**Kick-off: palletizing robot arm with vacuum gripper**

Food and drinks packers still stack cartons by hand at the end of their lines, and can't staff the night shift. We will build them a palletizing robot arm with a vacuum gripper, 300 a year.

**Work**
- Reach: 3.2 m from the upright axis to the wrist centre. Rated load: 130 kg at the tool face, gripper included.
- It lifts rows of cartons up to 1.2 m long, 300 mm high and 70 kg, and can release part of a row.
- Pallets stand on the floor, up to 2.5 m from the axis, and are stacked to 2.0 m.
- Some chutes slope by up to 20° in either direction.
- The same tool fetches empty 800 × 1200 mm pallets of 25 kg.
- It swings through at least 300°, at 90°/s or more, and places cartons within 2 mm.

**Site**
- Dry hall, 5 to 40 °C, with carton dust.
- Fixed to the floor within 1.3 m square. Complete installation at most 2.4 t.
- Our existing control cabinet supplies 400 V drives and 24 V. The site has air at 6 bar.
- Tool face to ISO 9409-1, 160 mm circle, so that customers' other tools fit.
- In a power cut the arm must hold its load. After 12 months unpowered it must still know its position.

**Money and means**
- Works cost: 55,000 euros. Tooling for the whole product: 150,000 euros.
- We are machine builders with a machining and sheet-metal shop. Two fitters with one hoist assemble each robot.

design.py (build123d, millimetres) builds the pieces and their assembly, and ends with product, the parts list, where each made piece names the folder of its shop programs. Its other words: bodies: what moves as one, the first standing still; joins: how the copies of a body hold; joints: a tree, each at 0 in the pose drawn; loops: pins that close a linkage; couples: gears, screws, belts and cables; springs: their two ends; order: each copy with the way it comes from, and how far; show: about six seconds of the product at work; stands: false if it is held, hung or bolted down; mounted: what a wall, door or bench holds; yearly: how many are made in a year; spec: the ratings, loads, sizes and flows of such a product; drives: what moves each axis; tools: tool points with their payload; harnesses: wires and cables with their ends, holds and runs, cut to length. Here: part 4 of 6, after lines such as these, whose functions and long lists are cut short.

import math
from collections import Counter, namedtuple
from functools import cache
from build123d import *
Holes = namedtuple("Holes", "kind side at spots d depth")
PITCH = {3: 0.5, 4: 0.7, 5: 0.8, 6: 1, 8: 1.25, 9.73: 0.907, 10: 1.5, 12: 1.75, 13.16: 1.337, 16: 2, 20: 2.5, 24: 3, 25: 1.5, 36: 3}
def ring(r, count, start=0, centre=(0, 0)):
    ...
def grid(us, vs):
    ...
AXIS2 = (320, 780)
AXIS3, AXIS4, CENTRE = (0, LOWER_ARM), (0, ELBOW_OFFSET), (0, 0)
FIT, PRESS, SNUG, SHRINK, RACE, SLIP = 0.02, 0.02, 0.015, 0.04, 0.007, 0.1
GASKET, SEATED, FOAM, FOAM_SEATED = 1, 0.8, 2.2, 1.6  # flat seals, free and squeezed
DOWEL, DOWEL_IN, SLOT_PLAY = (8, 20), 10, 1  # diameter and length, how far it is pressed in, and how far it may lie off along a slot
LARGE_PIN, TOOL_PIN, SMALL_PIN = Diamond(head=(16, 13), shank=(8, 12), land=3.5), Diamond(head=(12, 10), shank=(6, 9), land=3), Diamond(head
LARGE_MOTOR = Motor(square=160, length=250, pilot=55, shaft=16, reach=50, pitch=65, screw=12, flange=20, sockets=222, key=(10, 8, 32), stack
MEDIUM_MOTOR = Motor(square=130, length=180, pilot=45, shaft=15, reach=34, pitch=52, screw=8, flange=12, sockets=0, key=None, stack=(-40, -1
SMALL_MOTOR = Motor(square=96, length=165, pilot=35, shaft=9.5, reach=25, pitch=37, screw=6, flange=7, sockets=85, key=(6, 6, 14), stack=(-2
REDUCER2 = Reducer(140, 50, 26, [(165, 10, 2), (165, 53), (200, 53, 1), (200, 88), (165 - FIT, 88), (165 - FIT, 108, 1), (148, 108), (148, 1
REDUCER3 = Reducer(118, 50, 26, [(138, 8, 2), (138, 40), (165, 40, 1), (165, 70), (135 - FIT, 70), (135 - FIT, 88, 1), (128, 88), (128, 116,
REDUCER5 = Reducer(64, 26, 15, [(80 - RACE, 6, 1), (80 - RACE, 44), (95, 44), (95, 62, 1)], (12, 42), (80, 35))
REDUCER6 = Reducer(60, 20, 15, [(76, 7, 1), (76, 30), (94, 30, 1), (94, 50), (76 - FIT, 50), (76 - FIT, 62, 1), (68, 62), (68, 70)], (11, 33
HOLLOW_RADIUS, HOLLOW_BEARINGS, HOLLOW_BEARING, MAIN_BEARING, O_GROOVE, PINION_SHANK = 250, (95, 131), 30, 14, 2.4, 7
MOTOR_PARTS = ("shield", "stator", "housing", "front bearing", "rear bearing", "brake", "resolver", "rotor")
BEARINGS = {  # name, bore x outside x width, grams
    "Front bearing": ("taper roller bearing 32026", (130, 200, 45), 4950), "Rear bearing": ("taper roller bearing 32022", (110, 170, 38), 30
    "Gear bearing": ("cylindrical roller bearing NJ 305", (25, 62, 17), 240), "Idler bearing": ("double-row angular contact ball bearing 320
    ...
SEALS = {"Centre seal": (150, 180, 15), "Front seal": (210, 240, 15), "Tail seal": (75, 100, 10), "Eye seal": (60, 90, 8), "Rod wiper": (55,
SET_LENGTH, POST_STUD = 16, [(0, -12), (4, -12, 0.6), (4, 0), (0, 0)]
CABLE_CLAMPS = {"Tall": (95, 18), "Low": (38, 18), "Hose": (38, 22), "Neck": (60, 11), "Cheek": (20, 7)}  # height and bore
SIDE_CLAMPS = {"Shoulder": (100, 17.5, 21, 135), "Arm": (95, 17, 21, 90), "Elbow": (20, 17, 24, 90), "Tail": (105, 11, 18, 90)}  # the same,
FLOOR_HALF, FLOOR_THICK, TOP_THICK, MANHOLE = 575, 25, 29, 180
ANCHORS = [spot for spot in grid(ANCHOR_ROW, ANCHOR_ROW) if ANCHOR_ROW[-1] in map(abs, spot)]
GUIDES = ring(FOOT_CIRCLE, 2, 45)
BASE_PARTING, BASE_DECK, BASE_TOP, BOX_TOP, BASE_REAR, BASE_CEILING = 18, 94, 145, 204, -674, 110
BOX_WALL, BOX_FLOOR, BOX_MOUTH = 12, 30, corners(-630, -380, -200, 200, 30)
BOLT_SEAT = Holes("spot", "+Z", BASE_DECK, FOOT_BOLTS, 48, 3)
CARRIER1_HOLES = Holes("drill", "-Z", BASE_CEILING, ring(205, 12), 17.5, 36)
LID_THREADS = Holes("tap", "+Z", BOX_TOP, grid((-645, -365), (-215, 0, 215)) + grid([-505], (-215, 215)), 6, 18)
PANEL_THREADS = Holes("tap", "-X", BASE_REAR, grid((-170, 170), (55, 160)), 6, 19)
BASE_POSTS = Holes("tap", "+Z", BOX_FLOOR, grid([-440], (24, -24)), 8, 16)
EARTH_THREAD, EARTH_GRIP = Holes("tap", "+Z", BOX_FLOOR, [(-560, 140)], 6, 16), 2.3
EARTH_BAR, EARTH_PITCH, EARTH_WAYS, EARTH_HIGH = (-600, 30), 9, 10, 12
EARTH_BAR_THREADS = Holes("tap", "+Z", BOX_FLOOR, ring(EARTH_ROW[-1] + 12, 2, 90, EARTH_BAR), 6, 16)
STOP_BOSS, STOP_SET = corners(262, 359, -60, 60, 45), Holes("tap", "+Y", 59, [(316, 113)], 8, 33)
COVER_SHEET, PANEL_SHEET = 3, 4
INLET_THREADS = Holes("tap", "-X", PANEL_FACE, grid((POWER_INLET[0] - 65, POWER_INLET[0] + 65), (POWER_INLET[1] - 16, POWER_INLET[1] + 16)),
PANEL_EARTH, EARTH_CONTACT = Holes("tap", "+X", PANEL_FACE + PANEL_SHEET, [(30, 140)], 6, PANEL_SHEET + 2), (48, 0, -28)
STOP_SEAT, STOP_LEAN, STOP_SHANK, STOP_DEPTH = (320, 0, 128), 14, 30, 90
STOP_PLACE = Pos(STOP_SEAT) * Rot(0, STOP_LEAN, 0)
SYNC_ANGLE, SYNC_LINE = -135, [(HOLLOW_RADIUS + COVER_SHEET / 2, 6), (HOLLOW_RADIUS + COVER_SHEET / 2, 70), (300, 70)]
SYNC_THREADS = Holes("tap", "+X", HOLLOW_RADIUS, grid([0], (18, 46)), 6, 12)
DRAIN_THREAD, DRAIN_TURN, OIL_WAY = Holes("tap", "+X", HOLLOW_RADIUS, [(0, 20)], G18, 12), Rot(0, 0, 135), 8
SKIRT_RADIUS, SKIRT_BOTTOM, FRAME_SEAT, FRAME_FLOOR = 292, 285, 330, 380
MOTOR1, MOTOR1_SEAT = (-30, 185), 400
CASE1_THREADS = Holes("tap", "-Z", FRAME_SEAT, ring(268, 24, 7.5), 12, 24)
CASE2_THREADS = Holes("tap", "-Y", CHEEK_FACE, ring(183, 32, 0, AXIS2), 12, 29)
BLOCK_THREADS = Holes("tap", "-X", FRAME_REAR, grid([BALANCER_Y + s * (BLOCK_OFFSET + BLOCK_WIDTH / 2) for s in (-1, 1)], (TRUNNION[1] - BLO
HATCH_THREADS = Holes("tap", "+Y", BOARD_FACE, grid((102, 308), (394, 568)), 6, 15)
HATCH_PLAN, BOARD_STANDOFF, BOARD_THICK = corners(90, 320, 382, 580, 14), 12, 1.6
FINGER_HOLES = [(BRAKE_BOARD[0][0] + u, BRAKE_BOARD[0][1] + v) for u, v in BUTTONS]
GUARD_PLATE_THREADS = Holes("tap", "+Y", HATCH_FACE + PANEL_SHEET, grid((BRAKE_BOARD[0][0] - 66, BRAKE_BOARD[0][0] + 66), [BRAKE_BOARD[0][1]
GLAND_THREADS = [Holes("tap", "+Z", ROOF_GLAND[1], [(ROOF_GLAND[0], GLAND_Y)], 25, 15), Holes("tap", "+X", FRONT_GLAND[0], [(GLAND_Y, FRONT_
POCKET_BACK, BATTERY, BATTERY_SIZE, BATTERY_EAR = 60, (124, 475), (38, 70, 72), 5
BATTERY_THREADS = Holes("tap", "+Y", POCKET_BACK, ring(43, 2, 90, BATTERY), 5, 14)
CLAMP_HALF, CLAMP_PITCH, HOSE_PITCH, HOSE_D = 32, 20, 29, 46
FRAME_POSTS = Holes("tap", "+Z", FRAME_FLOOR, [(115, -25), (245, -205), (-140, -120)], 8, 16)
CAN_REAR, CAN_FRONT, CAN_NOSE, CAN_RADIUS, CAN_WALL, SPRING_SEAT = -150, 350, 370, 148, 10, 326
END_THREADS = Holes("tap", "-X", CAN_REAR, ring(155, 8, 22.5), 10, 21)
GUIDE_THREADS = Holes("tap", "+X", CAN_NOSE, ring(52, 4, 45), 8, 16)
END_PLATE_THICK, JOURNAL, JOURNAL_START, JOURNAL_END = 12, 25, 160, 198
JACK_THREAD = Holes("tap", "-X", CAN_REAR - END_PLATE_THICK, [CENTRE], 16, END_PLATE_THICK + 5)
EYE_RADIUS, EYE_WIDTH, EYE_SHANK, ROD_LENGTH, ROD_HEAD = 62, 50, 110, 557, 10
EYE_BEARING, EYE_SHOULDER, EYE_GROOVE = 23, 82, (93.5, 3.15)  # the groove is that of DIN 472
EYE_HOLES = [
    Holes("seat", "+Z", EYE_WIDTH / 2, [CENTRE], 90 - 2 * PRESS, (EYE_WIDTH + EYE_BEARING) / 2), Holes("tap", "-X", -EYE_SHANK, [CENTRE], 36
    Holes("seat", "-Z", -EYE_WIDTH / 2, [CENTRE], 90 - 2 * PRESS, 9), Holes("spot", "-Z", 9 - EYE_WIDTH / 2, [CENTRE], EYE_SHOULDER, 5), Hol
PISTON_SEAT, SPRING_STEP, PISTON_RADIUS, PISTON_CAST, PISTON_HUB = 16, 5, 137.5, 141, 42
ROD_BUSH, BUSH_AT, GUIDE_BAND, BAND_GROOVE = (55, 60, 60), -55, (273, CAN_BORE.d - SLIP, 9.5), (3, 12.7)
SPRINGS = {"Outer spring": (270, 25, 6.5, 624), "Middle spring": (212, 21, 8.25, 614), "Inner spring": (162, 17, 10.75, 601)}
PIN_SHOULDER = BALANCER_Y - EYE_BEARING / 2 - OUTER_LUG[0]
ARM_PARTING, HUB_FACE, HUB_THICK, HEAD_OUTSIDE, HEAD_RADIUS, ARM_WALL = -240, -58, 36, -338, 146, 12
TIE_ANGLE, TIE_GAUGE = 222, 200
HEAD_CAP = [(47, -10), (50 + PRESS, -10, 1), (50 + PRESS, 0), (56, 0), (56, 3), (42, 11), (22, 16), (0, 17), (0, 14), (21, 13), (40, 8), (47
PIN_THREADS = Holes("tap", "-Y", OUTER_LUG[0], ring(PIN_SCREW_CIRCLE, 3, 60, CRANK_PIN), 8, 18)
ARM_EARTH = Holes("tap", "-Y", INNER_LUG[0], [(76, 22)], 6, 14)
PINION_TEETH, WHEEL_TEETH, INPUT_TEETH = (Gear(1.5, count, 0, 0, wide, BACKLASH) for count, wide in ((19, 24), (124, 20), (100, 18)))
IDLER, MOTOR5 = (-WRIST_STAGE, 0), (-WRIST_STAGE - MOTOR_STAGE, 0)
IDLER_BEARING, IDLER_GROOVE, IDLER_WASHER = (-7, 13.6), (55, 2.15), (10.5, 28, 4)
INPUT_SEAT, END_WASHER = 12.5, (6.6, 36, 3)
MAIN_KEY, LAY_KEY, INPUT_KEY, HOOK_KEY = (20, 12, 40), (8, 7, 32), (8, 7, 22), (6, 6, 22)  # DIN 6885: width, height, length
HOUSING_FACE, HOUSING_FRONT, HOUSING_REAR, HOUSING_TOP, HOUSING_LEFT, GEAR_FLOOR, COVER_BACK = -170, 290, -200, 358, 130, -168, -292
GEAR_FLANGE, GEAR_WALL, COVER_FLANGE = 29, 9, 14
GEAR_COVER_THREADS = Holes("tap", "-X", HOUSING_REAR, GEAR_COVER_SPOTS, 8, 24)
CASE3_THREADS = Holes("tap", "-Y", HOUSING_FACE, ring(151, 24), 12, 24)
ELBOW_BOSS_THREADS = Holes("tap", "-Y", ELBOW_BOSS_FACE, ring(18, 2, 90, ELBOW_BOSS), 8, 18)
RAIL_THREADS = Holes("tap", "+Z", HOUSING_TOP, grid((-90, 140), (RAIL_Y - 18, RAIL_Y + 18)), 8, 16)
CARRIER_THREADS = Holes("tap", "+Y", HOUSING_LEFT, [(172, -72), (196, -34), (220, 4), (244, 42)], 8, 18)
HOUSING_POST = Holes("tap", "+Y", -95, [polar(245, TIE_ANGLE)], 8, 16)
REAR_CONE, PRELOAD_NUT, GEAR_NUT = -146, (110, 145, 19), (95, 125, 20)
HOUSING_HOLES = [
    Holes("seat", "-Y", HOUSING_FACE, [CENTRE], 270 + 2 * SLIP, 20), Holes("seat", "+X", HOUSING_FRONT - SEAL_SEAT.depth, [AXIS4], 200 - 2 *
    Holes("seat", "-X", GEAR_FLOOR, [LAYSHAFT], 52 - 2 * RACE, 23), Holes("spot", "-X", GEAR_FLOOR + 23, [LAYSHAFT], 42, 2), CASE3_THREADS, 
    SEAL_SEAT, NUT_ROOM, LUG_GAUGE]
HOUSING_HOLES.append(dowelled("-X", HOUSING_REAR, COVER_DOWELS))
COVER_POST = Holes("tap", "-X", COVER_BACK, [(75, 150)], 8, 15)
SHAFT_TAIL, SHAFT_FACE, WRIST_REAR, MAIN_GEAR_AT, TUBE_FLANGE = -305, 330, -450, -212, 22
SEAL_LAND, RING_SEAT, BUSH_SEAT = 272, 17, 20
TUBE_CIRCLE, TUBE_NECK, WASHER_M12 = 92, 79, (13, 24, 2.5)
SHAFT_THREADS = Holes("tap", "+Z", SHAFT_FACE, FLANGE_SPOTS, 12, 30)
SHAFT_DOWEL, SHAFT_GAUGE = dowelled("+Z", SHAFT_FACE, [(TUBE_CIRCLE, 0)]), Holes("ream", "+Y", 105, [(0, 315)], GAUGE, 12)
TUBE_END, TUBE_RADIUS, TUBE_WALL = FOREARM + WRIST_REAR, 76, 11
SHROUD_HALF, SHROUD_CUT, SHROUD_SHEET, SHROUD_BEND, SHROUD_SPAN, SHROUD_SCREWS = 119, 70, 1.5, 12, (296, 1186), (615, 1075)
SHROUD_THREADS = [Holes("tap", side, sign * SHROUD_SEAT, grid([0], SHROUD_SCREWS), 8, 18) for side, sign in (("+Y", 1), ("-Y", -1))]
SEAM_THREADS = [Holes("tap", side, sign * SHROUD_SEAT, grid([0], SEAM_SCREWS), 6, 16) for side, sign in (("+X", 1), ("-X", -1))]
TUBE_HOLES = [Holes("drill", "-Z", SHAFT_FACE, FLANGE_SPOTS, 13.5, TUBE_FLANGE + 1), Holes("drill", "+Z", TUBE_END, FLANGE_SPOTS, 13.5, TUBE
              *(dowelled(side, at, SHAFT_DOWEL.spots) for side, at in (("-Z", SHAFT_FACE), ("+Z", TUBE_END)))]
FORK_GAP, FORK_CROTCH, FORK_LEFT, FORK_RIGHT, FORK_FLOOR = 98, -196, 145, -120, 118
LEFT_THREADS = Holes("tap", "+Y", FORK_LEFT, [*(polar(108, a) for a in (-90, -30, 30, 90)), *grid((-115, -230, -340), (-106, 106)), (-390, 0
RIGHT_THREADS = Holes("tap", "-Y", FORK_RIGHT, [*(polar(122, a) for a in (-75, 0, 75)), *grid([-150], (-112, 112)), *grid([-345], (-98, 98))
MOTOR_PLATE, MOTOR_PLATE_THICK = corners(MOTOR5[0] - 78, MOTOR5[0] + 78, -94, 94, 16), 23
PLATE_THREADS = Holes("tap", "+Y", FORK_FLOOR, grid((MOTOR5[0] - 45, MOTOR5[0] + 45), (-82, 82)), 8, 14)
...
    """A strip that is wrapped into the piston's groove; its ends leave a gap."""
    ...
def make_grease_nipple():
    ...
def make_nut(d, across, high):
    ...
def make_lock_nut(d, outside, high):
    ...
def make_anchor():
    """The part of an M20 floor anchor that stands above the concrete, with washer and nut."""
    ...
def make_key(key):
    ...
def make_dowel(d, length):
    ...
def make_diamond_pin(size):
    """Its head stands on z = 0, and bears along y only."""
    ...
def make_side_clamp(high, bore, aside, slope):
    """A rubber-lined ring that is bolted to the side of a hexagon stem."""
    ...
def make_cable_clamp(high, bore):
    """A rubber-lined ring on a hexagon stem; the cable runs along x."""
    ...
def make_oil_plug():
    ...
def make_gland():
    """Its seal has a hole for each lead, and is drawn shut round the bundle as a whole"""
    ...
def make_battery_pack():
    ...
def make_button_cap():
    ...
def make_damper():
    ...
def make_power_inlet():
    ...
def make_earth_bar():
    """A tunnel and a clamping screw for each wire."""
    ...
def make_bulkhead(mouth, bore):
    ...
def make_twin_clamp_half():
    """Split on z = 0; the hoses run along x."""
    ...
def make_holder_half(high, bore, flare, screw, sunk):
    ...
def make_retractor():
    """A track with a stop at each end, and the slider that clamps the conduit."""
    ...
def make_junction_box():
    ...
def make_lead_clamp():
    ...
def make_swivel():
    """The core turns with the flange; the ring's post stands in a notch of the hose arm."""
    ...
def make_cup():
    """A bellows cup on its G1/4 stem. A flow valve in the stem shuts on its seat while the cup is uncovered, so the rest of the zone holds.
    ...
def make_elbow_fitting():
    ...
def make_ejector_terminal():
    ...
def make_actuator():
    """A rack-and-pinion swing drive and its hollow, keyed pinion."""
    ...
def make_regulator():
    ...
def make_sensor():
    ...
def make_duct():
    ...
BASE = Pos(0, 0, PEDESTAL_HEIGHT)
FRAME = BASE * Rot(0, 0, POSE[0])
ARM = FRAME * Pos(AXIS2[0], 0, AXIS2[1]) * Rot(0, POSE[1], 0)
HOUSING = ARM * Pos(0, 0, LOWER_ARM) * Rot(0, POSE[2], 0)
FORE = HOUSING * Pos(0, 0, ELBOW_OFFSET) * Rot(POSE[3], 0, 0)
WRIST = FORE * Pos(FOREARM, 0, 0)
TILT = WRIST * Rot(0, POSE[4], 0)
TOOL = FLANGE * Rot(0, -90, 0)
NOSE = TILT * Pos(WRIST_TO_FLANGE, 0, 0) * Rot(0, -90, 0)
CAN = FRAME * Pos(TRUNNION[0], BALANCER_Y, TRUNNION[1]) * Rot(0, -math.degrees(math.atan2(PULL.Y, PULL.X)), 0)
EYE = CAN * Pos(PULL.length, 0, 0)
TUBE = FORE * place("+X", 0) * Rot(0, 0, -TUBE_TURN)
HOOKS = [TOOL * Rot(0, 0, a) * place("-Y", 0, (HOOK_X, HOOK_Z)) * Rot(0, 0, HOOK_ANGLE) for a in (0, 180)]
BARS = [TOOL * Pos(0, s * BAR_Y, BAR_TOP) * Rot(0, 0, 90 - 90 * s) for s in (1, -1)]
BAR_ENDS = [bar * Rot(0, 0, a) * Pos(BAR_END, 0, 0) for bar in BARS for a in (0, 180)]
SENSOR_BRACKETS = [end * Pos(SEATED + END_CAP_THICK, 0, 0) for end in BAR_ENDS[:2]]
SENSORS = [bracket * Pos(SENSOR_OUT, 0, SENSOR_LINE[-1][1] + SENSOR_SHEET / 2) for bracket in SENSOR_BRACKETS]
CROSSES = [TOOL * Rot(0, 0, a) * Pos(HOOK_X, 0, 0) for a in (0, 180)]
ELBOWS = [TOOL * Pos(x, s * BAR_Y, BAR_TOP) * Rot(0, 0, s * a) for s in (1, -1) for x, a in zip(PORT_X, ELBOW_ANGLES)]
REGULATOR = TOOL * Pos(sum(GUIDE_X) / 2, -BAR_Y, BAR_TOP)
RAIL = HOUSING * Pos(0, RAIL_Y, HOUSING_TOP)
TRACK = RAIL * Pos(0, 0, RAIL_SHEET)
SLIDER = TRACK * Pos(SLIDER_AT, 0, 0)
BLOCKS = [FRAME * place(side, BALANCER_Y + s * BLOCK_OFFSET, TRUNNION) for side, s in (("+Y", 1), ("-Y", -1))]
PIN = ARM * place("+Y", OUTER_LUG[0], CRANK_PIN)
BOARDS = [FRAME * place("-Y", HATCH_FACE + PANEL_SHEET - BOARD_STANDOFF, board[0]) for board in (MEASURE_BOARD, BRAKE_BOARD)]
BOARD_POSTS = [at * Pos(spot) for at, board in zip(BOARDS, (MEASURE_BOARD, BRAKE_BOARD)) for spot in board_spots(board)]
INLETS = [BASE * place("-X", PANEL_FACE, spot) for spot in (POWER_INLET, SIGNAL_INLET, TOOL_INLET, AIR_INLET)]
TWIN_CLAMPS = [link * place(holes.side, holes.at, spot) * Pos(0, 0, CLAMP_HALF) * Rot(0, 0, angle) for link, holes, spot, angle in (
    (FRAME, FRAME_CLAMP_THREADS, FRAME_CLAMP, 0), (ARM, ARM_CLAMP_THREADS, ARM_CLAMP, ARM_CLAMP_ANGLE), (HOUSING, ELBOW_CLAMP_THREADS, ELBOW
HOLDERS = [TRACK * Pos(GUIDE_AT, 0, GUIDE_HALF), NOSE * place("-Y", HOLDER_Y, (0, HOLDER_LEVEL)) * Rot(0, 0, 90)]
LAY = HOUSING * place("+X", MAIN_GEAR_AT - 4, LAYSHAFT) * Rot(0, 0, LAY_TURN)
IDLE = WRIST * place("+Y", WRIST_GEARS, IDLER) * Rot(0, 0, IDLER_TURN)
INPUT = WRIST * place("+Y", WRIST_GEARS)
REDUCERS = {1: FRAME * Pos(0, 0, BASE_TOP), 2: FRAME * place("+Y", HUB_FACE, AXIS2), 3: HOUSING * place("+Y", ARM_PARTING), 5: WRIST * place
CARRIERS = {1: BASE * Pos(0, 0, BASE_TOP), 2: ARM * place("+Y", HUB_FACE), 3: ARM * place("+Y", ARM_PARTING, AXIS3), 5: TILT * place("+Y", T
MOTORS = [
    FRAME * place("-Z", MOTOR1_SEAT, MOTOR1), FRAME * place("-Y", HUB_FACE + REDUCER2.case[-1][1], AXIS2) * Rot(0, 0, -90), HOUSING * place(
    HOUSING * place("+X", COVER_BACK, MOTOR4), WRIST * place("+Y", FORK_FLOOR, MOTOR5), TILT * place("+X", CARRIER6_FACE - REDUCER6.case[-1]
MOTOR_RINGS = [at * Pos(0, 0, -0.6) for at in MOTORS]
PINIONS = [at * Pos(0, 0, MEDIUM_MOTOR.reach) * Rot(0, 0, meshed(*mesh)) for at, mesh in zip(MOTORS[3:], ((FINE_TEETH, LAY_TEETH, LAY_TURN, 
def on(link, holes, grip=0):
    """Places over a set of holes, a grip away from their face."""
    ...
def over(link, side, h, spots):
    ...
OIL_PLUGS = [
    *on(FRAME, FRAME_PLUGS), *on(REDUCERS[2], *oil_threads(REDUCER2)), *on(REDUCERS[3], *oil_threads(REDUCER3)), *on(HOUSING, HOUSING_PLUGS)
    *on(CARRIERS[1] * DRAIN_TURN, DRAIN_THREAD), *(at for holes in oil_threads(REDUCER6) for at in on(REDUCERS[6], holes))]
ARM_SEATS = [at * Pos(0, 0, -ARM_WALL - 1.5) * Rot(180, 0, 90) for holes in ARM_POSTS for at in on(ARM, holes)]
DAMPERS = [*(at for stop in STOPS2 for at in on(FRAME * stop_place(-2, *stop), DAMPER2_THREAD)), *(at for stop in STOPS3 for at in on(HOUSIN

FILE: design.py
SET_SCREWS = [
    *on(BASE, STOP_SET, STOP_SHANK - 2 * FIT + SET_LENGTH - STOP_SET.at), *on(EYE * place("+Y", 0), EYE_HOLES[2], 1),
    *(at for bar in BARS for ports, corner in zip(SEALANT_PORTS, BAR_ROOM[2::-2]) for at in on(bar, ports._replace(at=corner[1]), SET_LENGTH - PARTITION_GAP - PARTITION_GROOVE[1]))]
SYNC = CARRIERS[1] * Rot(0, 0, SYNC_ANGLE)
DIAMOND_PINS = [CARRIERS[n] * Pos(x, y) * Rot(0, 0, math.degrees(math.atan2(y, x))) for n, holes in CARRIER_DOWELS.items() for x, y in holes.spots]
# The piece that they are pressed into: its body, and their places
DOWELS = {seat: (body, on(link, holes, -DOWEL_IN)) for seat, body, link, holes in (
    ("Arm housing-1", "housing", HOUSING, HOUSING_HOLES[-1]), ("Forearm shaft-1", "forearm", TUBE, SHAFT_DOWEL), ("Forearm tube-1", "forearm", TUBE, TUBE_HOLES[-1]),
    ("Wrist fork-1", "forearm", WRIST, PLATE_DOWELS), ("Swivel core-1", "flange", TOOL, SWIVEL_DOWELS),
    ("Vacuum bar-1", "flange", BARS[0], BAR_DOWELS), ("Vacuum bar-2", "flange", BARS[1], BAR_DOWELS))}
GLANDS, PACK = [at for holes in GLAND_THREADS for at in on(FRAME, holes)], FRAME * place("+Y", POCKET_BACK, BATTERY)
BAR = BASE * Pos(*EARTH_BAR, BOX_FLOOR)
FLOOR_SEATS = on(FRAME, FRAME_POSTS)
CLAMP_SEATS = {
    "Tall": FLOOR_SEATS[:1], "Low": [on(BASE, BASE_POSTS)[0], ARM_SEATS[0]], "Hose": [on(BASE, BASE_POSTS)[1], FLOOR_SEATS[2] * Rot(0, 0, 35)],
    "Neck": over(WRIST * NECK_TURN, "+Y", 0.36 - NECK_BORE, NECK_POST.spots), "Cheek": on(WRIST, FORK_POST),
    "Shoulder": [FLOOR_SEATS[1] * Rot(0, 0, 90)], "Arm": [ARM_SEATS[1]], "Elbow": [on(HOUSING, HOUSING_POST)[0] * Rot(0, 0, -90 - TIE_ANGLE)], "Tail": [on(HOUSING, COVER_POST)[0] * Rot(0, 0, 135)]}

# ================================================================ screws: size, body, places
FIXINGS = {
    "feet": ("ISO4017 M24x120", "base", on(BASE, BOLT_SEAT, 1)),
    "carrier 1": ("ISO4762 M16x60", "base", on(BASE, CARRIER1_HOLES)),
    "carrier 2": ("ISO4762 M16x60", "lower arm", on(CARRIERS[2], CARRIER_TAPS[2], HUB_THICK)),
    "carrier 3": ("ISO4762 M16x60", "lower arm", on(CARRIERS[3], CARRIER_TAPS[3], HUB_THICK)),
    "blocks": ("ISO4762 M16x60", "frame", on(FRAME, BLOCK_THREADS, 29)),
    "case 2": ("ISO4762 M12x60", "frame", on(FRAME, CASE2_THREADS, 35)),
    "idler": ("ISO4017 M10x75", "forearm", [IDLE * Pos(0, 0, IDLER_BEARING[1] + IDLER_WASHER[2])]),
    "case 1": ("ISO4762 M12x50", "frame", on(FRAME, CASE1_THREADS, 30)),
    "case 3": ("ISO4762 M12x50", "housing", on(HOUSING, CASE3_THREADS, 30)),
    "tube rear": ("ISO4762 M12x50", "forearm", on(TUBE, SHAFT_THREADS, TUBE_FLANGE + WASHER_M12[2])),
    "tube front": ("ISO4762 M12x50", "forearm", on(WRIST, WRIST_THREADS, TUBE_FLANGE + WASHER_M12[2])),
    **{f"motor {n}": (size, body, over(MOTORS[n - 1], "-Z", -motor.flange, motor_threads(motor, 0).spots)) for n, size, body, motor in (
        (1, "ISO4762 M12x40", "frame", LARGE_MOTOR), (2, "ISO4762 M12x40", "frame", LARGE_MOTOR), (3, "ISO4762 M12x40", "housing", LARGE_MOTOR),
        (4, "ISO4762 M8x25", "housing", MEDIUM_MOTOR), (5, "ISO4762 M8x25", "forearm", MEDIUM_MOTOR), (6, "ISO4762 M6x16", "tilt", SMALL_MOTOR))},
    "end plate": ("ISO4762 M10x30", "balancer", on(CAN, END_THREADS, END_PLATE_THICK)),
    "bridge": ("ISO4762 M10x25", "flange", on(TOOL, SWIVEL_THREADS, BRIDGE_SHEET)),
    "carrier 5": ("ISO4762 M10x65", "tilt", on(TILT, CARRIER5_THREADS, 53)),
    "carrier 6": ("ISO4762 M10x40", "flange", on(CARRIERS[6], CARRIER_TAPS[6], 23)),
    "swivel": ("ISO4762 M12x35", "flange", over(TOOL, "-Z", -20, SWIVEL_CIRCLE[1:])),
    "rod guide": ("ISO4762 M8x25", "balancer", on(CAN, GUIDE_THREADS, 12)),
    "eye pin": ("ISO4762 M8x25", "lower arm", on(ARM, PIN_THREADS, 10)),
    "motor plate": ("ISO4762 M8x35", "forearm", on(WRIST, PLATE_THREADS, MOTOR_PLATE_THICK)),
    "gear cover": ("ISO4762 M8x35", "housing", on(HOUSING, GEAR_COVER_THREADS, COVER_FLANGE)),
    "case 5": ("ISO4762 M8x30", "forearm", on(WRIST, CASE5_THREADS, 18)),
    "case 6": ("ISO4762 M8x35", "tilt", [at for k, at in enumerate(on(TILT, CASE6_THREADS, CASE6_FLANGE)) if k % 5 != 2]),
    "collar": ("ISO4762 M8x70", "tilt", on(NOSE, COLLAR_HOLES[1])),
    **{f"{body} clamp": ("ISO4762 M8x65", body, over(at, "+Z", CLAMP_HALF - 8, ring(CLAMP_PITCH, 2))) for body, at in zip(("frame", "lower arm", "housing"), TWIN_CLAMPS)},
    **{f"{body} holder": (size, body, over(at, "+Z", half - sunk, ring(HOLDER_PITCH, 2, 90)))
       for body, size, half, sunk, at in zip(("housing", "tilt"), ("ISO4762 M6x80", "ISO4762 M8x70"), (GUIDE_HALF, HOLDER_HALF), HOLDER_SUNK, HOLDERS)},
    "elbow bracket": ("ISO4762 M8x20", "housing", on(HOUSING, ELBOW_BOSS_THREADS, ELBOW_SHEET)),
    "box carrier": ("ISO4762 M8x20", "housing", on(HOUSING, CARRIER_THREADS, CARRIER_THICK)),
    "hose arm": ("ISO4762 M8x20", "tilt", on(NOSE, COLLAR_THREADS, HOSE_ARM_SHEET)),
    "bridge feet": ("ISO4762 M8x20", "flange", over(TOOL, "+Z", BAR_TOP + BRIDGE_SHEET, BRIDGE_FOOT_SPOTS)),
    "decks": ("ISO4762 M8x20", "flange", over(TOOL, "+Z", DECK_TOP, grid([s * x for s in (-1, 1) for x in (DECK_X, HOOK_X - CROSS_PITCH[0], HOOK_X + CROSS_PITCH[0])], (-CROSS_PITCH[1], CROSS_PITCH[1])))),
    "units": ("ISO4762 M8x20", "flange", [*(at for link in (TOOL, *CROSSES) for at in on(link, UNIT_THREADS, UNIT_FOOT)), *(at for link in CROSSES for at in on(link, PILLOW_THREADS, UNIT_FOOT)), *over(TOOL, "+Z", BAR_TOP + 10, grid(GUIDE_X, [-BAR_Y]))]),
    "rail": ("ISO7380 M8x16", "housing", on(HOUSING, RAIL_THREADS, RAIL_SHEET)),
    "hoop": ("ISO7380 M6x10", "housing", on(RAIL, RAIL_TAPS, HOOP_SHEET)[2:]),
    "track": ("ISO7380 M6x16", "housing", on(TRACK, TRACK_THREADS, RAIL_SHEET)),
    "sync plate": ("ISO7380 M6x10", "base", on(SYNC, SYNC_THREADS, COVER_SHEET)),
    **{f"forearm cover {k}": ("ISO7380 M8x16", "forearm", on(TUBE, holes, SHROUD_SHEET)) for k, holes in enumerate(SHROUD_THREADS, 1)},
    **{f"forearm seam {k}": ("ISO7380 M6x16", "forearm", on(TUBE, holes, 2 * SHROUD_SHEET)) for k, holes in enumerate(SEAM_THREADS, 1)},
    "side guides": ("ISO7380 M8x16", "flange", over(TOOL, "+Z", BAR_TOP + GUIDE_SHEET, grid([s * x for s in (-1, 1) for x in GUIDE_X], [BAR_Y]))),
    "lid": ("ISO4762 M6x16", "base", on(BASE, LID_THREADS, FOAM_SEATED + COVER_SHEET)),
    "panel": ("ISO4762 M6x16", "base", on(BASE, PANEL_THREADS, FOAM_SEATED + PANEL_SHEET)),
    "earth": ("ISO4762 M6x12", "base", on(BASE, EARTH_THREAD, EARTH_GRIP)),
    "arm earth": ("ISO4762 M6x12", "lower arm", on(ARM, ARM_EARTH, EARTH_GRIP)),
    "panel earth": ("ISO4762 M6x12", "base", on(BASE, PANEL_EARTH, EARTH_GRIP)),
    "earth bar": ("ISO4762 M6x20", "base", on(BASE, EARTH_BAR_THREADS, EARTH_HIGH)),
    "hatch": ("ISO4762 M6x16", "frame", on(FRAME, HATCH_THREADS, FOAM_SEATED + PANEL_SHEET)),
    "junction": ("ISO4762 M6x20", "housing", on(HOUSING, JUNCTION_THREADS, CARRIER_THICK)),
    "lead clamp": ("ISO4762 M6x20", "housing", on(HOUSING * LEAD_SEAT, LEAD_CLAMP_THREADS, CARRIER_THICK)),
    "left cover": ("ISO4762 M6x25", "forearm", on(WRIST, LEFT_THREADS, SEATED + COVER_FLANGE)),
    "right cover": ("ISO4762 M6x25", "forearm", on(WRIST, RIGHT_THREADS, SEATED + COVER_FLANGE)),
    "guard": ("ISO4762 M6x25", "forearm", on(WRIST, GUARD_THREADS, SEATED + 17.6)),
    "cap": ("ISO4762 M6x25", "tilt", on(TILT, CAP_THREADS, SEATED + COVER_FLANGE)),
    "pivot": ("ISO4762 M6x60", "tilt", on(TILT, PIVOT_THREADS, PIVOT_HOLES.at)),
    "input gear": ("ISO7380 M6x16", "input 5", [INPUT * Pos(0, 0, INPUT_TEETH.end + END_WASHER[2])]),
    **{f"hooks {k} {side}": ("ISO7380 M6x16", f"hooks {k}", over(at, side, s * (HOOK_Y + HOOK_THICK + 1.6), [CENTRE])) for k, at in enumerate(HOOKS, 1) for side, s in (("+Z", 1), ("-Z", -1))},
    **{f"end cap {k}": ("ISO4762 M5x16", "flange", [at * place("+X", SEATED + END_CAP_THICK + SENSOR_SHEET * (k < 3 and spot in END_SPOTS[::2]), spot) for spot in END_SPOTS]) for k, at in enumerate(BAR_ENDS, 1)},
    **{f"bridge cover {k}": ("ISO7380 M5x12", "flange", on(TOOL, holes, COVER_SHEET)) for k, holes in enumerate(BRIDGE_THREADS, 1)},
    "battery": ("ISO4762 M5x16", "frame", on(FRAME, BATTERY_THREADS, BATTERY_EAR)),
    "inlet": ("ISO4762 M4x10", "base", on(BASE, INLET_THREADS, 5)),
    "button guard": ("ISO4762 M4x8", "frame", on(FRAME, GUARD_PLATE_THREADS, COVER_SHEET)),
    "boards": ("ISO4762 M3x8", "frame", [at * Pos(0, 0, BOARD_THICK) for at in BOARD_POSTS]),
}
EARTHS = ("earth", "arm earth", "panel earth")
WASHERS = {"Lock washer": EARTHS, "Washer M6": (*EARTHS, "hooks 1 +Z", "hooks 1 -Z", "hooks 2 +Z", "hooks 2 -Z", "guard")}


def screws(size):
    return [at * make_screw(size) for of, _, places in FIXINGS.values() if of == size for at in places]


def each(piece, places):
    return [at * piece for at in places]


if __name__ == "__main__":
    large, medium, small = map(make_motor, (LARGE_MOTOR, MEDIUM_MOTOR, SMALL_MOTOR))
    reducer1 = make_hollow_reducer()
    reducer2 = make_reducer(REDUCER2, LARGE_MOTOR, CASE2_THREADS._replace(spots=[(x - AXIS2[0], z - AXIS2[1]) for x, z in CASE2_THREADS.spots]), [CARRIER_TAPS[2], CARRIER_DOWELS[2]])
    reducer3 = make_reducer(REDUCER3, LARGE_MOTOR, CASE3_THREADS, [CARRIER_TAPS[3], CARRIER_DOWELS[3]])
    reducer5 = make_reducer(REDUCER5, None, CASE5_THREADS, [Holes("drill", "+Z", 62, CARRIER5_THREADS.spots, 11, 62), Holes("spot", "+Z", 62, CARRIER5_THREADS.spots, 17, 9), CARRIER_DOWELS[5]])
    reducer6 = make_reducer(REDUCER6, SMALL_MOTOR, CASE6_THREADS, [CARRIER_TAPS[6], CARRIER_DOWELS[6]])
    bearing = {name: make_bearing(*size) for name, (_, size, _) in BEARINGS.items()}
    seal = {name: make_lip_seal(*size) for name, size in SEALS.items()}
    actuator, actuator_pinion = make_actuator()
    swivel_core, swivel_ring = make_swivel()
    track, slider = make_retractor()
    pinion_bearing, gear_bearing = LAY * Pos(0, 0, 50), LAY * Pos(0, 0, -60)
    turned_over = Rot(180, 0, 0)
    assembly = Compound(children=[
        Pos() * make_floor_plate(),  # Floor plate-1
        *each(make_column_half(), [Rot(0, 0, 0), Rot(0, 0, 180)]),  # Column half
        BASE * make_top_plate(),  # Top plate-1
        *each(make_anchor(), over(Pos(), "+Z", FLOOR_THICK, ANCHORS)),  # Anchor
        *each(make_guide_sleeve(), over(BASE, "+Z", 0, GUIDES)),  # Guide sleeve
        BASE * make_base(),  # Base-1
        *each(make_ring(25, 44, 4), on(BASE, BOLT_SEAT, -BOLT_SEAT.depth)),  # Washer M24
        *each(make_ring(6.4, 11, 0.7), [at * Pos(0, 0, -EARTH_GRIP) for name in WASHERS["Lock washer"] for at in FIXINGS[name][2]]),  # Lock washer
        BAR * make_earth_bar(),  # Earth bar-1
        BASE * make_lid_gasket(),  # Lid gasket-1
        BASE * Pos(0, 0, FOAM_SEATED) * make_base_lid(),  # Base lid-1
        BASE * make_box_seal(),  # Box seal-1
        BASE * make_panel_gasket(),  # Panel gasket-1
        BASE * make_connector_plate(),  # Connector plate-1
        INLETS[0] * make_power_inlet(),  # Power inlet-1
        *each(make_bulkhead(16, 0), INLETS[1:3]),  # Signal inlet
        INLETS[3] * make_bulkhead(12, 8),  # Air inlet-1
        *each(make_nut(20, 26, 6), [at * Pos(0, 0, -PANEL_SHEET - 6) for at in INLETS[1:]]),  # Inlet nut
        BASE * Pos(0, 0, BASE_TOP - 16) * make_cable_sleeve(),  # Cable sleeve-1
        BASE * STOP_PLACE * make_stop_pin(),  # Stop pin-1
        SYNC * make_sync_plate(),  # Sync plate-1
        REDUCERS[1] * reducer1["case"],  # Reducer 1 case-1
        CARRIERS[1] * reducer1["carrier"],  # Reducer 1 carrier-1
        MOTORS[0] * Pos(0, 0, MOTOR1_SEAT - BASE_TOP) * turned_over * reducer1["input"],  # Reducer 1 input-1
        *[REDUCERS[1] * Pos(0, 0, z) * reducer1["bearing"] for z in HOLLOW_BEARINGS],  # Reducer 1 bearing
        FRAME * Pos(0, 0, FRAME_SEAT + 7) * make_o_ring(215),  # O ring 1-1
        FRAME * make_frame(),  # Frame-1
        FRAME * place("-Z", FRAME_SEAT + 40) * seal["Centre seal"],  # Centre seal-1
        FRAME * make_cable_seal(),  # Cable seal-1
        FRAME * make_hatch_gasket(),  # Hatch gasket-1
        *each(make_ring(6.4, 12, FOAM_SEATED), on(FRAME, HATCH_THREADS) + on(BASE, PANEL_THREADS) + on(BASE, LID_THREADS)),  # Spacer washer
        FRAME * make_board_hatch(),  # Board hatch-1
        *each(make_button_cap(), over(FRAME, "+Y", GUARD_PLATE_THREADS.at, FINGER_HOLES)),  # Button cap
        *each(make_gland(), GLANDS),  # Cable gland
        PACK * make_battery_pack(),  # Battery pack-1
        FRAME * make_button_guard(),  # Button guard-1
        *each(make_ring(3, 4.2, BOARD_STANDOFF), [at * Pos(0, 0, -BOARD_STANDOFF) for at in BOARD_POSTS]),  # Standoff
        BOARDS[0] * make_measurement_board(),  # Measurement board-1
        BOARDS[1] * make_brake_board(),  # Brake board-1
        REDUCERS[2] * reducer2["case"],  # Reducer 2 case-1
        CARRIERS[2] * reducer2["carrier"],  # Reducer 2 carrier-1
        MOTORS[1] * Pos(0, 0, REDUCER2.case[-1][1]) * turned_over * reducer2["input"],  # Reducer 2 input-1
        *[REDUCERS[2] * Pos(0, 0, z) * reducer2["bearing"] for z in REDUCER2.bearings],  # Reducer 2 bearing
        REDUCERS[2] * Pos(0, 0, REDUCER2.o_ring[1]) * make_o_ring(REDUCER2.o_ring[0]),  # O ring 2-1
        ARM * make_lower_arm(),  # Lower arm-1
        ARM * place("-Y", ARM_PARTING - HUB_THICK, AXIS3) * make_round(HEAD_CAP),  # Head cap-1
        *each(make_diamond_pin(LARGE_PIN), DIAMOND_PINS[:2]),  # Diamond pin 16
        *each(make_diamond_pin(SMALL_PIN), DIAMOND_PINS[2:]),  # Diamond pin 8
        *each(make_damper(), DAMPERS),  # Damper
        CAN * make_balancer_housing(),  # Balancer housing-1
        CAN * make_end_plate(),  # End plate-1

        CAN * place("-X", CAN_REAR - SET_LENGTH) * make_set_screw(JACK_THREAD.d),  # Jack plug-1
        CAN * place("+X", CAN_NOSE) * make_rod_guide(),  # Rod guide-1
        CAN * place("+X", CAN_NOSE + BUSH_AT) * make_ring(*ROD_BUSH),  # Rod bush-1
        CAN * place("+X", CAN_NOSE + 5) * seal["Rod wiper"],  # Rod wiper-1
        CAN * place("-X", SPRING_SEAT) * make_outer_spring(),  # Outer spring-1
        CAN * place("-X", SPRING_SEAT + SPRING_STEP) * make_middle_spring(),  # Middle spring-1
        CAN * place("-X", SPRING_SEAT + 2 * SPRING_STEP) * make_inner_spring(),  # Inner spring-1
        EYE * place("+X", -EYE_SHANK - ROD_LENGTH) * make_piston(),  # Piston-1
        EYE * place("+X", BAND_GROOVE[0] - EYE_SHANK - ROD_LENGTH) * make_guide_band(),  # Guide band-1
        EYE * place("+X", -EYE_SHANK) * make_pull_rod(),  # Pull rod-1
        EYE * place("+Y", 0) * make_rod_eye(),  # Rod eye-1
        EYE * place("+Y", -EYE_BEARING / 2) * bearing["Eye bearing"][0],  # Eye bearing inner-1
        EYE * place("+Y", -EYE_BEARING / 2) * bearing["Eye bearing"][1],  # Eye bearing outer-1
        EYE * place("+Y", EYE_BEARING / 2) * make_circlip(EYE_GROOVE, 7.6, 3.5),  # Circlip-1
        *each(make_grease_nipple(), on(EYE * place("+Y", 0), EYE_HOLES[-1])),  # Grease nipple
        *each(seal["Eye seal"], [EYE * place("+Y", 1 - EYE_WIDTH / 2), EYE * place("-Y", EYE_WIDTH / 2 - 1)]),  # Eye seal
        PIN * make_eye_pin(),  # Eye pin-1
        PIN * Pos(0, 0, PIN_SHOULDER + EYE_BEARING) * make_eye_spacer(),  # Eye spacer-1
        *each(make_trunnion_block(), BLOCKS),  # Trunnion block
        *each(bearing["Trunnion bearing"][0], BLOCKS),  # Trunnion bearing inner
        *each(bearing["Trunnion bearing"][1], BLOCKS),  # Trunnion bearing outer
        REDUCERS[3] * reducer3["case"],  # Reducer 3 case-1
        CARRIERS[3] * reducer3["carrier"],  # Reducer 3 carrier-1
        MOTORS[2] * Pos(0, 0, REDUCER3.case[-1][1]) * turned_over * reducer3["input"],  # Reducer 3 input-1
        *[REDUCERS[3] * Pos(0, 0, z) * reducer3["bearing"] for z in REDUCER3.bearings],  # Reducer 3 bearing
        REDUCERS[3] * Pos(0, 0, REDUCER3.o_ring[1]) * make_o_ring(REDUCER3.o_ring[0]),  # O ring 3-1
        HOUSING * make_arm_housing(),  # Arm housing-1
        HOUSING * make_gear_cover(),  # Gear cover-1
        *each(make_dowel(*DOWEL), [at for _, places in DOWELS.values() for at in places]),  # Dowel 8
        TUBE * make_forearm_shaft(),  # Forearm shaft-1
        TUBE * Pos(0, 0, HOUSING_FRONT - 70) * bearing["Front bearing"][0],  # Front bearing inner-1
        TUBE * Pos(0, 0, HOUSING_FRONT - 70) * bearing["Front bearing"][1],  # Front bearing outer-1
        TUBE * Pos(0, 0, REAR_CONE) * bearing["Rear bearing"][0],  # Rear bearing inner-1
        TUBE * Pos(0, 0, REAR_CONE) * bearing["Rear bearing"][1],  # Rear bearing outer-1
        TUBE * Pos(0, 0, REAR_CONE - PRELOAD_NUT[2]) * make_lock_nut(*PRELOAD_NUT),  # Preload nut-1
        FORE * place("-X", HOUSING_FRONT) * seal["Front seal"],  # Front seal-1
        FORE * place("+X", COVER_BACK) * seal["Tail seal"],  # Tail seal-1
        TUBE * Pos(0, 0, MAIN_GEAR_AT) * make_main_gear(),  # Main gear-1
        TUBE * Pos(50, 0, MAIN_GEAR_AT + 23) * make_key(MAIN_KEY),  # Key 20-1
        TUBE * Pos(0, 0, MAIN_GEAR_AT - GEAR_NUT[2]) * make_lock_nut(*GEAR_NUT),  # Lock nut-1
        LAY * make_pinion_shaft(),  # Pinion shaft-1
        LAY * Pos(0, 0, -40) * make_lay_wheel(),  # Lay wheel-1
        LAY * Pos(14, 0, -21) * make_key(LAY_KEY),  # Key 8-1
        pinion_bearing * bearing["Pinion bearing"][0],  # Pinion bearing inner-1
        pinion_bearing * bearing["Pinion bearing"][1],  # Pinion bearing outer-1
        gear_bearing * bearing["Gear bearing"][0],  # Gear bearing inner-1
        gear_bearing * bearing["Gear bearing"][1],  # Gear bearing outer-1
        PINIONS[0] * make_fine_pinion(),  # Fine pinion-1
        PINIONS[1] * make_motor_pinion(),  # Motor pinion-1
        TUBE * make_forearm_tube(),  # Forearm tube-1
        *each(make_ring(*WASHER_M12), on(TUBE, SHAFT_THREADS, TUBE_FLANGE) + on(WRIST, WRIST_THREADS, TUBE_FLANGE)),  # Washer M12
        TUBE * make_liner(),  # Liner-1
        TUBE * Pos(0, 0, SHAFT_TAIL) * make_tail_bush(),  # Tail bush-1
        *each(make_liner_ring(), [TUBE * Pos(0, 0, SHAFT_FACE - RING_SEAT), TUBE * place("-Z", TUBE_END + RING_SEAT)]),  # Liner ring
        *each(make_forearm_cover(), [TUBE, TUBE * Rot(0, 0, 180)]),  # Forearm cover
        WRIST * make_wrist_fork(),  # Wrist fork-1
        WRIST * make_motor_plate(),  # Motor plate-1
        WRIST * place("+Y", FORK_FLOOR, IDLER) * make_idler_pin(),  # Idler pin-1
        IDLE * make_idler_gear(),  # Idler gear-1
        IDLE * Pos(0, 0, IDLER_BEARING[0]) * bearing["Idler bearing"][0],  # Idler bearing inner-1
        IDLE * Pos(0, 0, IDLER_BEARING[0]) * bearing["Idler bearing"][1],  # Idler bearing outer-1
        IDLE * Pos(0, 0, IDLER_BEARING[1]) * make_circlip(IDLER_GROOVE, 4.7, 2.5),  # Idler circlip-1
        IDLE * Pos(0, 0, IDLER_BEARING[1]) * make_ring(*IDLER_WASHER),  # Washer M10-1
        INPUT * make_input_gear(),  # Input gear-1
        INPUT * Pos(INPUT_SEAT, 0, 4) * make_key(INPUT_KEY),  # Input key-1
        INPUT * Pos(0, 0, INPUT_TEETH.end) * make_ring(*END_WASHER),  # End washer-1
        *each(make_key(HOOK_KEY), [at * Rot(0, 0, 90) * Pos(10, 0, 0) for at in HOOKS]),  # Key 6
        *each(make_ring(6.4, 18, 1.6), [at * Pos(0, 0, -1.6) for name in WASHERS["Washer M6"] for at in FIXINGS[name][2]]),  # Washer M6
        WRIST * make_wrist_gasket(),  # Wrist gasket-1
        WRIST * Pos(0, SEATED, 0) * make_wrist_gear_cover(),  # Wrist gear cover-1
        WRIST * make_neck_seal(),  # Neck seal-1
        WRIST * make_cable_gasket(),  # Cable gasket-1
        WRIST * Pos(0, -SEATED, 0) * make_wrist_cable_cover(),  # Wrist cable cover-1
        WRIST * Pos(0, -SEATED, 0) * make_wrist_guard(),  # Wrist guard-1
        REDUCERS[5] * reducer5["case"],  # Reducer 5 case-1
        CARRIERS[5] * reducer5["carrier"],  # Reducer 5 carrier-1
        REDUCERS[5] * reducer5["input"],  # Reducer 5 input-1
        *[REDUCERS[5] * Pos(0, 0, z) * reducer5["bearing"] for z in REDUCER5.bearings],  # Reducer 5 bearing
        REDUCERS[5] * Pos(0, 0, REDUCER5.o_ring[1]) * make_o_ring(REDUCER5.o_ring[0]),  # O ring 5-1
        TILT * make_tilt_housing(),  # Tilt housing-1
        TILT * make_cap_gasket(),  # Cap gasket-1
        TILT * Pos(-SEATED, 0, 0) * make_motor_cap(),  # Motor cap-1
        TILT * place("-Y", -TILT_SIDE) * make_pivot_sleeve(),  # Pivot sleeve-1
        WRIST * place("+Y", FORK_RIGHT + 1) * bearing["Pivot bearing"][0],  # Pivot bearing inner-1
        WRIST * place("+Y", FORK_RIGHT + 1) * bearing["Pivot bearing"][1],  # Pivot bearing outer-1
        REDUCERS[6] * reducer6["case"],  # Reducer 6 case-1
        CARRIERS[6] * reducer6["carrier"],  # Reducer 6 carrier-1
        MOTORS[5] * Pos(0, 0, REDUCER6.case[-1][1]) * turned_over * reducer6["input"],  # Reducer 6 input-1
        *[REDUCERS[6] * Pos(0, 0, z) * reducer6["bearing"] for z in REDUCER6.bearings],  # Reducer 6 bearing
        REDUCERS[6] * Pos(0, 0, REDUCER6.o_ring[1]) * make_o_ring(REDUCER6.o_ring[0]),  # O ring 6-1
        TOOL * turned_over * make_tool_flange(),  # Tool flange-1
        *each(large["shield"], MOTORS[:3]),  # Large motor shield
        *each(large["stator"], MOTORS[:3]),  # Large motor stator
        *each(large["housing"], MOTORS[:3]),  # Large motor housing
        *each(large["front bearing"], MOTORS[:3]),  # Large motor front bearing
        *each(large["rear bearing"], MOTORS[:3]),  # Large motor rear bearing
        *each(large["brake"], MOTORS[:3]),  # Large motor brake
        *each(large["resolver"], MOTORS[:3]),  # Large motor resolver
        *each(large["rotor"], MOTORS[:3]),  # Large motor rotor
        *each(medium["shield"], MOTORS[3:5]),  # Medium motor shield
        *each(medium["stator"], MOTORS[3:5]),  # Medium motor stator
        *each(medium["housing"], MOTORS[3:5]),  # Medium motor housing
        *each(medium["front bearing"], MOTORS[3:5]),  # Medium motor front bearing
        *each(medium["rear bearing"], MOTORS[3:5]),  # Medium motor rear bearing
        *each(medium["brake"], MOTORS[3:5]),  # Medium motor brake
        *each(medium["resolver"], MOTORS[3:5]),  # Medium motor resolver
        *each(medium["rotor"], MOTORS[3:5]),  # Medium motor rotor
        *each(small["shield"], MOTORS[5:]),  # Small motor shield
        *each(small["stator"], MOTORS[5:]),  # Small motor stator
        *each(small["housing"], MOTORS[5:]),  # Small motor housing
        *each(small["front bearing"], MOTORS[5:]),  # Small motor front bearing
        *each(small["rear bearing"], MOTORS[5:]),  # Small motor rear bearing
        *each(small["brake"], MOTORS[5:]),  # Small motor brake
        *each(small["resolver"], MOTORS[5:]),  # Small motor resolver
        *each(small["rotor"], MOTORS[5:]),  # Small motor rotor
        *each(make_motor_ring(LARGE_MOTOR), MOTOR_RINGS[:3]),  # Large O ring
        *each(make_motor_ring(MEDIUM_MOTOR), MOTOR_RINGS[3:5]),  # Medium O ring
        *each(make_motor_ring(SMALL_MOTOR), MOTOR_RINGS[5:]),  # Small O ring
        *each(make_key(LARGE_MOTOR.key), [at * key_seat(LARGE_MOTOR) for at in MOTORS[:3]]),  # Large key
        MOTORS[5] * key_seat(SMALL_MOTOR) * make_key(SMALL_MOTOR.key),  # Small key-1
        *each(make_oil_plug(), OIL_PLUGS),  # Oil plug
        *each(make_side_clamp(*SIDE_CLAMPS["Shoulder"]), CLAMP_SEATS["Shoulder"]),  # Shoulder clamp
        *each(make_side_clamp(*SIDE_CLAMPS["Arm"]), CLAMP_SEATS["Arm"]),  # Arm clamp
        *each(make_side_clamp(*SIDE_CLAMPS["Elbow"]), CLAMP_SEATS["Elbow"]),  # Elbow clamp
        *each(make_side_clamp(*SIDE_CLAMPS["Tail"]), CLAMP_SEATS["Tail"]),  # Tail clamp
        *each(make_cable_clamp(*CABLE_CLAMPS["Tall"]), CLAMP_SEATS["Tall"]),  # Tall clamp
        *each(make_cable_clamp(*CABLE_CLAMPS["Low"]), CLAMP_SEATS["Low"]),  # Low clamp
        *each(make_cable_clamp(*CABLE_CLAMPS["Hose"]), CLAMP_SEATS["Hose"]),  # Hose clamp
        *each(make_cable_clamp(*CABLE_CLAMPS["Neck"]), CLAMP_SEATS["Neck"]),  # Neck clamp
        *each(make_cable_clamp(*CABLE_CLAMPS["Cheek"]), CLAMP_SEATS["Cheek"]),  # Cheek clamp
        *each(make_twin_clamp_half(), [at * turn for turn in (turned_over, Pos()) for at in TWIN_CLAMPS]),  # Twin clamp half
        *each(make_holder_half(HOLDER_HALF, 2 * SLEEVE_NECK, 1, 8, HOLDER_SUNK[1]), [HOLDERS[1] * turned_over, HOLDERS[1]]),  # Holder half
        *each(make_holder_half(GUIDE_HALF, GUIDE_BORE, 2.5, 6, HOLDER_SUNK[0]), [HOLDERS[0] * turned_over, HOLDERS[0]]),  # Guide half
        NOSE * Pos(0, HOLDER_Y, HOLDER_LEVEL) * make_round(HOSE_SLEEVE),  # Hose sleeve-1
        TRACK * track,  # Retractor track-1
        SLIDER * slider,  # Retractor slider-1
        SLIDER * place("+X", SLIDER_END, (0, GUIDE_HALF)) * make_hose_spring(),  # Hose spring-1
        HOUSING * make_elbow_bracket(),  # Elbow bracket-1
        RAIL * make_hose_rail(),  # Hose rail-1
        RAIL * Pos(HOOP_AT, 0, RAIL_SHEET) * make_hose_hoop(),  # Hose hoop-1
        HOUSING * make_box_carrier(),  # Box carrier-1
        HOUSING * make_junction_box(),  # Junction box-1
        HOUSING * LEAD_SEAT * make_lead_clamp(),  # Lead clamp-1
        NOSE * make_flange_collar(),  # Flange collar-1
        *each(make_ring(*COLLAR_SPACER), over(NOSE, "+Z", COLLAR_SPAN[1], COLLAR_HOLES[1].spots)),  # Collar spacer
        *each(make_set_screw(), SET_SCREWS),  # Set screw
        NOSE * make_hose_arm(),  # Hose arm-1
        TOOL * swivel_core,  # Swivel core-1
        NOSE * swivel_ring,  # Swivel ring-1
        TOOL * Pos(*SWIVEL_CIRCLE[0]) * Rot(0, 0, 90) * make_diamond_pin(TOOL_PIN),  # Diamond pin 12-1
        TOOL * make_bridge(),  # Bridge-1
        *each(make_bridge_cover(), [TOOL, TOOL * Rot(0, 0, 180)]),  # Bridge cover
        *each(make_vacuum_bar(), BARS),  # Vacuum bar
        *each(make_partition(), [bar * Pos(x, 0, 0) for bar in BARS for x in PARTITIONS]),  # Partition
        *each(make_end_gasket(), BAR_ENDS),  # End gasket
        *each(make_end_cap(), [end * Pos(SEATED, 0, 0) for end in BAR_ENDS]),  # End cap
        *each(make_cup(), [bar * Pos(x, 0, -BAR_HEIGHT) for bar in BARS for x in CUP_ROW]),  # Cup
        *each(make_elbow_fitting(), ELBOWS),  # Elbow fitting
        TOOL * make_deck_plate(),  # Deck plate-1
        TOOL * make_ejector_terminal(),  # Ejector terminal-1
        REGULATOR * make_regulator(),  # Regulator-1
        *each(make_cross_plate(), CROSSES),  # Cross plate
        *each(actuator, CROSSES),  # Swing drive
        *each(actuator_pinion, [at * Rot(0, 0, 90) for at in HOOKS]),  # Swing pinion
        *each(make_pillow_block(), [at * place("-Y", y, (0, HOOK_Z)) for at in CROSSES for y in (-PILLOW_Y, PILLOW_Y)]),  # Pillow block
        *each(make_hook_shaft(), HOOKS),  # Hook shaft
        *each(make_pallet_hook(), [at * Pos(0, 0, z) for at in HOOKS for z in (HOOK_Y, -HOOK_Y - HOOK_THICK)]),  # Pallet hook
        *each(make_side_guide(), [TOOL * Pos(s * sum(GUIDE_X) / 2, 0, 0) for s in (-1, 1)]),  # Side guide
        *each(make_sensor_bracket(), SENSOR_BRACKETS),  # Sensor bracket
        *each(make_sensor(), SENSORS),  # Sensor
        *each(make_nut(18, 24, 4), [at * Pos(0, 0, -SENSOR_SHEET - 4) for at in SENSORS]),  # Sensor nut
        *each(make_duct(), [TOOL * Pos(x, DUCT_Y, BAR_TOP) for x in (DUCT_SPAN[0], -DUCT_SPAN[1])]),  # Duct
        *screws("ISO4017 M24x120"),  # Bolt M24x120
        *screws("ISO4762 M16x60"),  # Screw M16x60
        *screws("ISO4762 M12x60"),  # Screw M12x60
        *screws("ISO4762 M12x50"),  # Screw M12x50
        *screws("ISO4762 M12x40"),  # Screw M12x40
        *screws("ISO4762 M12x35"),  # Screw M12x35
        *screws("ISO4017 M10x75"),  # Bolt M10x75
        *screws("ISO4762 M10x65"),  # Screw M10x65
        *screws("ISO4762 M10x40"),  # Screw M10x40
        *screws("ISO4762 M10x30"),  # Screw M10x30
        *screws("ISO4762 M10x25"),  # Screw M10x25
        *screws("ISO4762 M8x70"),  # Screw M8x70
        *screws("ISO4762 M8x65"),  # Screw M8x65
        *screws("ISO4762 M8x35"),  # Screw M8x35
        *screws("ISO4762 M8x30"),  # Screw M8x30
        *screws("ISO4762 M8x25"),  # Screw M8x25
        *screws("ISO4762 M8x20"),  # Screw M8x20
        *screws("ISO4762 M6x60"),  # Screw M6x60
        *screws("ISO4762 M6x80"),  # Screw M6x80
        *screws("ISO4762 M6x25"),  # Screw M6x25
        *screws("ISO4762 M6x20"),  # Screw M6x20
        *screws("ISO4762 M6x16"),  # Screw M6x16
        *screws("ISO4762 M6x12"),  # Screw M6x12
        *screws("ISO4762 M5x16"),  # Screw M5x16
        *screws("ISO4762 M4x10"),  # Screw M4x10
        *screws("ISO4762 M4x8"),  # Screw M4x8
        *screws("ISO4762 M3x8"),  # Screw M3x8
        *screws("ISO7380 M8x16"),  # Button screw M8x16
        *screws("ISO7380 M6x16"),  # Button screw M6x16
        *screws("ISO7380 M6x10"),  # Button screw M6x10
        *screws("ISO7380 M5x12"),  # Button screw M5x12
    ])


# ================================================================ pieces
def point(link, *p):
    return [round(c, 3) for c in (link * Pos(*p)).position]


def toward(link, side, length=1):
    heading = way(side) if isinstance(side, str) else Vector(side).normalized()
    return [round(c, 7) for c in (link * Pos(heading * length)).position - link.position]


def copies(piece, *numbers):
    return [f"{piece}-{n}" for n in numbers]


def every(piece, count):
    return copies(piece, *range(1, count + 1))


def one(*pieces):
    return [f"{piece}-1" for piece in pieces]


def screw_name(size):
    standard, thread = size.split()
    return {"ISO4017": "Bolt ", "ISO4762": "Screw ", "ISO7380": "Button screw "}[standard] + thread


def fixed(*names):
    """The screws of these fixings."""
    count, found = Counter(), []
    for name, (size, _, places) in FIXINGS.items():
        if name in names:
            found += copies(screw_name(size), *range(count[size] + 1, count[size] + len(places) + 1))
        count[size] += len(places)
    return found


def washers(fixing):
    """The washers under the screws of this fixing."""
    under = {piece: [name for name in names for _ in FIXINGS[name][2]] for piece, names in WASHERS.items()}
    return [f"{piece}-{n}" for piece, names in under.items() for n, name in enumerate(names, 1) if name == fixing]


def dowels(seat):
    """The dowels that are pressed into this copy."""
    seats = [name for name, (_, places) in DOWELS.items() for _ in places]
    return [f"Dowel 8-{n}" for n, name in enumerate(seats, 1) if name == seat]


def motor_copies(axis, parts=MOTOR_PARTS):
    size, number = ("Large", axis) if axis < 4 else ("Medium", axis - 3) if axis < 6 else ("Small", 1)
    return [f"{size} {'motor ' * (part in MOTOR_PARTS)}{part}-{number}" for part in parts]


def reducer_case(axis):
    return [f"Reducer {axis} case-1", *every(f"Reducer {axis} bearing", 2)]


def tapped(*sets, turn=Pos()):
    return [{"male": False, "d": holes.d, "pitch": PITCH[holes.d], "from": point(at), "to": point(at, 0, 0, -holes.depth)} for holes in sets for at in on(turn, holes)]


def thread(d, a, b, pitch=None, male=True):
    return [{"male": male, "d": d, "pitch": pitch or PITCH[d], "from": [0, 0, a], "to": [0, 0, b]}]


def bought(name, finish, grams, threads=None, **more):
    return {"bought": name, "finish": finish, "grams": grams, **({"threads": threads} if threads else {}), **more}


WHITE, GREY, DARK = "#ececf0 paint", "#8f9299 paint", "#2e3033 paint"
MADE = {
    ("ductile iron", WHITE): "Base, Frame, Balancer housing, Lower arm, Arm housing, Tilt housing, Rod eye, Trunnion block",
    ("ductile iron", "steel"): "Forearm shaft, Piston",
    ("aluminium A356", WHITE): "Gear cover, Forearm tube, Wrist fork, Wrist gear cover, Wrist cable cover, Motor cap",
    ("mild steel S235", WHITE): "Floor plate, Column half, Top plate, End plate, Base lid, Board hatch, Button guard",
    ("mild steel S235", "zinc steel"): "Connector plate",
    ("mild steel S235", DARK): "Box carrier, Pallet hook, Side guide, Sensor bracket, Sync plate",
    ("mild steel S235", "#3a332e paint"): "Hose rail",
    ("mild steel S235", GREY): "Elbow bracket, Hose hoop, Hose arm",
    ("steel C45", "steel"): "Eye spacer, Rod guide, Idler pin, Pivot sleeve, Tool flange, Guide sleeve, Hook shaft",
    ("steel C45", "#55565b paint"): "Stop pin",
    ("alloy steel 42CrMo4", "steel"): "Pull rod, Eye pin",
    ("case-hardening steel 16MnCr5", "steel"): "Main gear, Pinion shaft, Lay wheel, Fine pinion, Motor pinion, Idler gear, Input gear",
    ("spring steel", "blackened steel"): ", ".join(SPRINGS),
    ("stainless steel 304", "stainless steel"): "Forearm cover",
    ("aluminium 6061-T6", "aluminium"): "Motor plate, Partition, Flange collar",
    ("aluminium 6061-T6", DARK): "Cross plate, Deck plate, End cap",
    ("aluminium 6061-T6", "black anodised aluminium"): "Pillow block",
    ("aluminium 5052-H32", DARK): "Bridge, Bridge cover",
    ("aluminium 6063-T6", "#77787a paint"): "Vacuum bar",
    ("acetal (POM)", "black plastic"): "Cable sleeve, Tail bush, Liner ring",
    ("PVC", "grey plastic"): "Liner",
    ("rubber NBR", "black rubber"): "End gasket, Wrist gasket, Cable gasket, Cap gasket",
    ("foam", "black rubber"): "Hatch gasket, Cable seal, Lid gasket, Panel gasket, Box seal, Neck seal",
    ("ABS", "#a3a7b0 plastic"): "Wrist guard",
    ("FR4", "green plastic"): "Measurement board, Brake board",
    ("spring steel", DARK): "Hose spring",
}
PIECES = {name: {"folder": name.lower().replace(" ", "_"), "material": material, "finish": finish} for (material, finish), names in MADE.items() for name in names.split(", ")}
PIECES["Pull rod"]["threads"] = thread(36, 6, 46)
PIECES["Rod eye"]["threads"] = tapped(EYE_HOLES[1])
PIECES["Forearm shaft"]["threads"] = thread(GEAR_NUT[0], -234, -214, 2) + thread(PRELOAD_NUT[0], GEAR_FLOOR, REAR_CONE - 2, 2)

# grams of shield, stator, housing, two bearings, brake, resolver and rotor
for size, motor, name, grams in (
        ("Large", LARGE_MOTOR, "AC servomotor 400 V, 28.6 Nm at 20 A up to 4000 rpm, 80 Nm peak, with 24 V brake and resolver", (2300, 12900, 2200, 300, 300, 2600, 300, 6300)),
        ("Medium", MEDIUM_MOTOR, "AC servomotor 400 V, 13 Nm at 8 A up to 3300 rpm, 36 Nm peak, with 24 V brake and resolver", (1600, 5700, 1700, 180, 180, 800, 250, 2300)),
        ("Small", SMALL_MOTOR, "AC servomotor 400 V, 4.5 Nm at 4 A up to 4600 rpm, 13 Nm peak, with 24 V brake and resolver", (600, 2000, 1400, 80, 80, 450, 150, 950))):
    for part, mass, finish in zip(MOTOR_PARTS, grams, (WHITE, WHITE, WHITE, "steel", "steel", "blackened steel", "copper", "steel")):
        PIECES[f"{size} motor {part}"] = bought(name, finish, mass)
    PIECES[f"{size} O ring"] = {"bought": f"ORING {2 * motor.pilot + 6}x2"}

# grams of case, carrier, input and one main bearing
RATIOS = {1: 185, 2: 265, 3: 220, 5: 31, 6: 145}
RIM_THREADS = tapped(SYNC_THREADS, turn=Rot(0, 0, SYNC_ANGLE)) + tapped(DRAIN_THREAD, turn=DRAIN_TURN)

for axis, rating, grams, unit, motor in (
        (1, "hollow 4900", (42000, 78000, 700, 6800), None, None), (2, "6860", (47000, 42000, 1800, 1250), REDUCER2, LARGE_MOTOR), (3, "4900", (29000, 23000, 1600, 1050), REDUCER3, LARGE_MOTOR),
        (5, "1000", (5000, 6500, 400, 450), None, None), (6, "600", (4800, 4200, 200, 400), REDUCER6, SMALL_MOTOR)):
    threads = (unit and tapped(motor_threads(motor, unit.case[-1][1]), *oil_threads(unit)), axis != 5 and tapped(CARRIER_TAPS[axis]) + RIM_THREADS * (axis == 1), axis == 5 and tapped(INPUT_THREAD), None)
    for part, mass, holes, finish in zip(("case", "carrier", "input", "bearing"), grams, threads, ("#6d6e73 paint" if axis == 1 else WHITE, "steel", "steel", "steel")):
        PIECES[f"Reducer {axis} {part}"] = bought(f"cycloidal reducer {rating} Nm, ratio {RATIOS[axis]}, with main bearings" + " for a tilting moment of 35 kNm" * (axis == 1), finish, mass, holes)
for axis, seat in ((1, 215), (2, REDUCER2.o_ring[0]), (3, REDUCER3.o_ring[0]), (5, REDUCER5.o_ring[0]), (6, REDUCER6.o_ring[0])):
    PIECES[f"O ring {axis}"] = {"bought": f"ORING {2 * (seat - O_GROOVE):g}x3"}
for name, (kind, _, grams) in BEARINGS.items():
    PIECES.update({f"{name} {part}": bought(kind, "steel", grams / 2) for part in ("inner", "outer")})
for name, (bore, outside, width) in SEALS.items():
    PIECES[name] = bought(f"lip seal {bore}x{outside}x{width} FKM", "black rubber", round(bore * width / 12), material="rubber FKM")
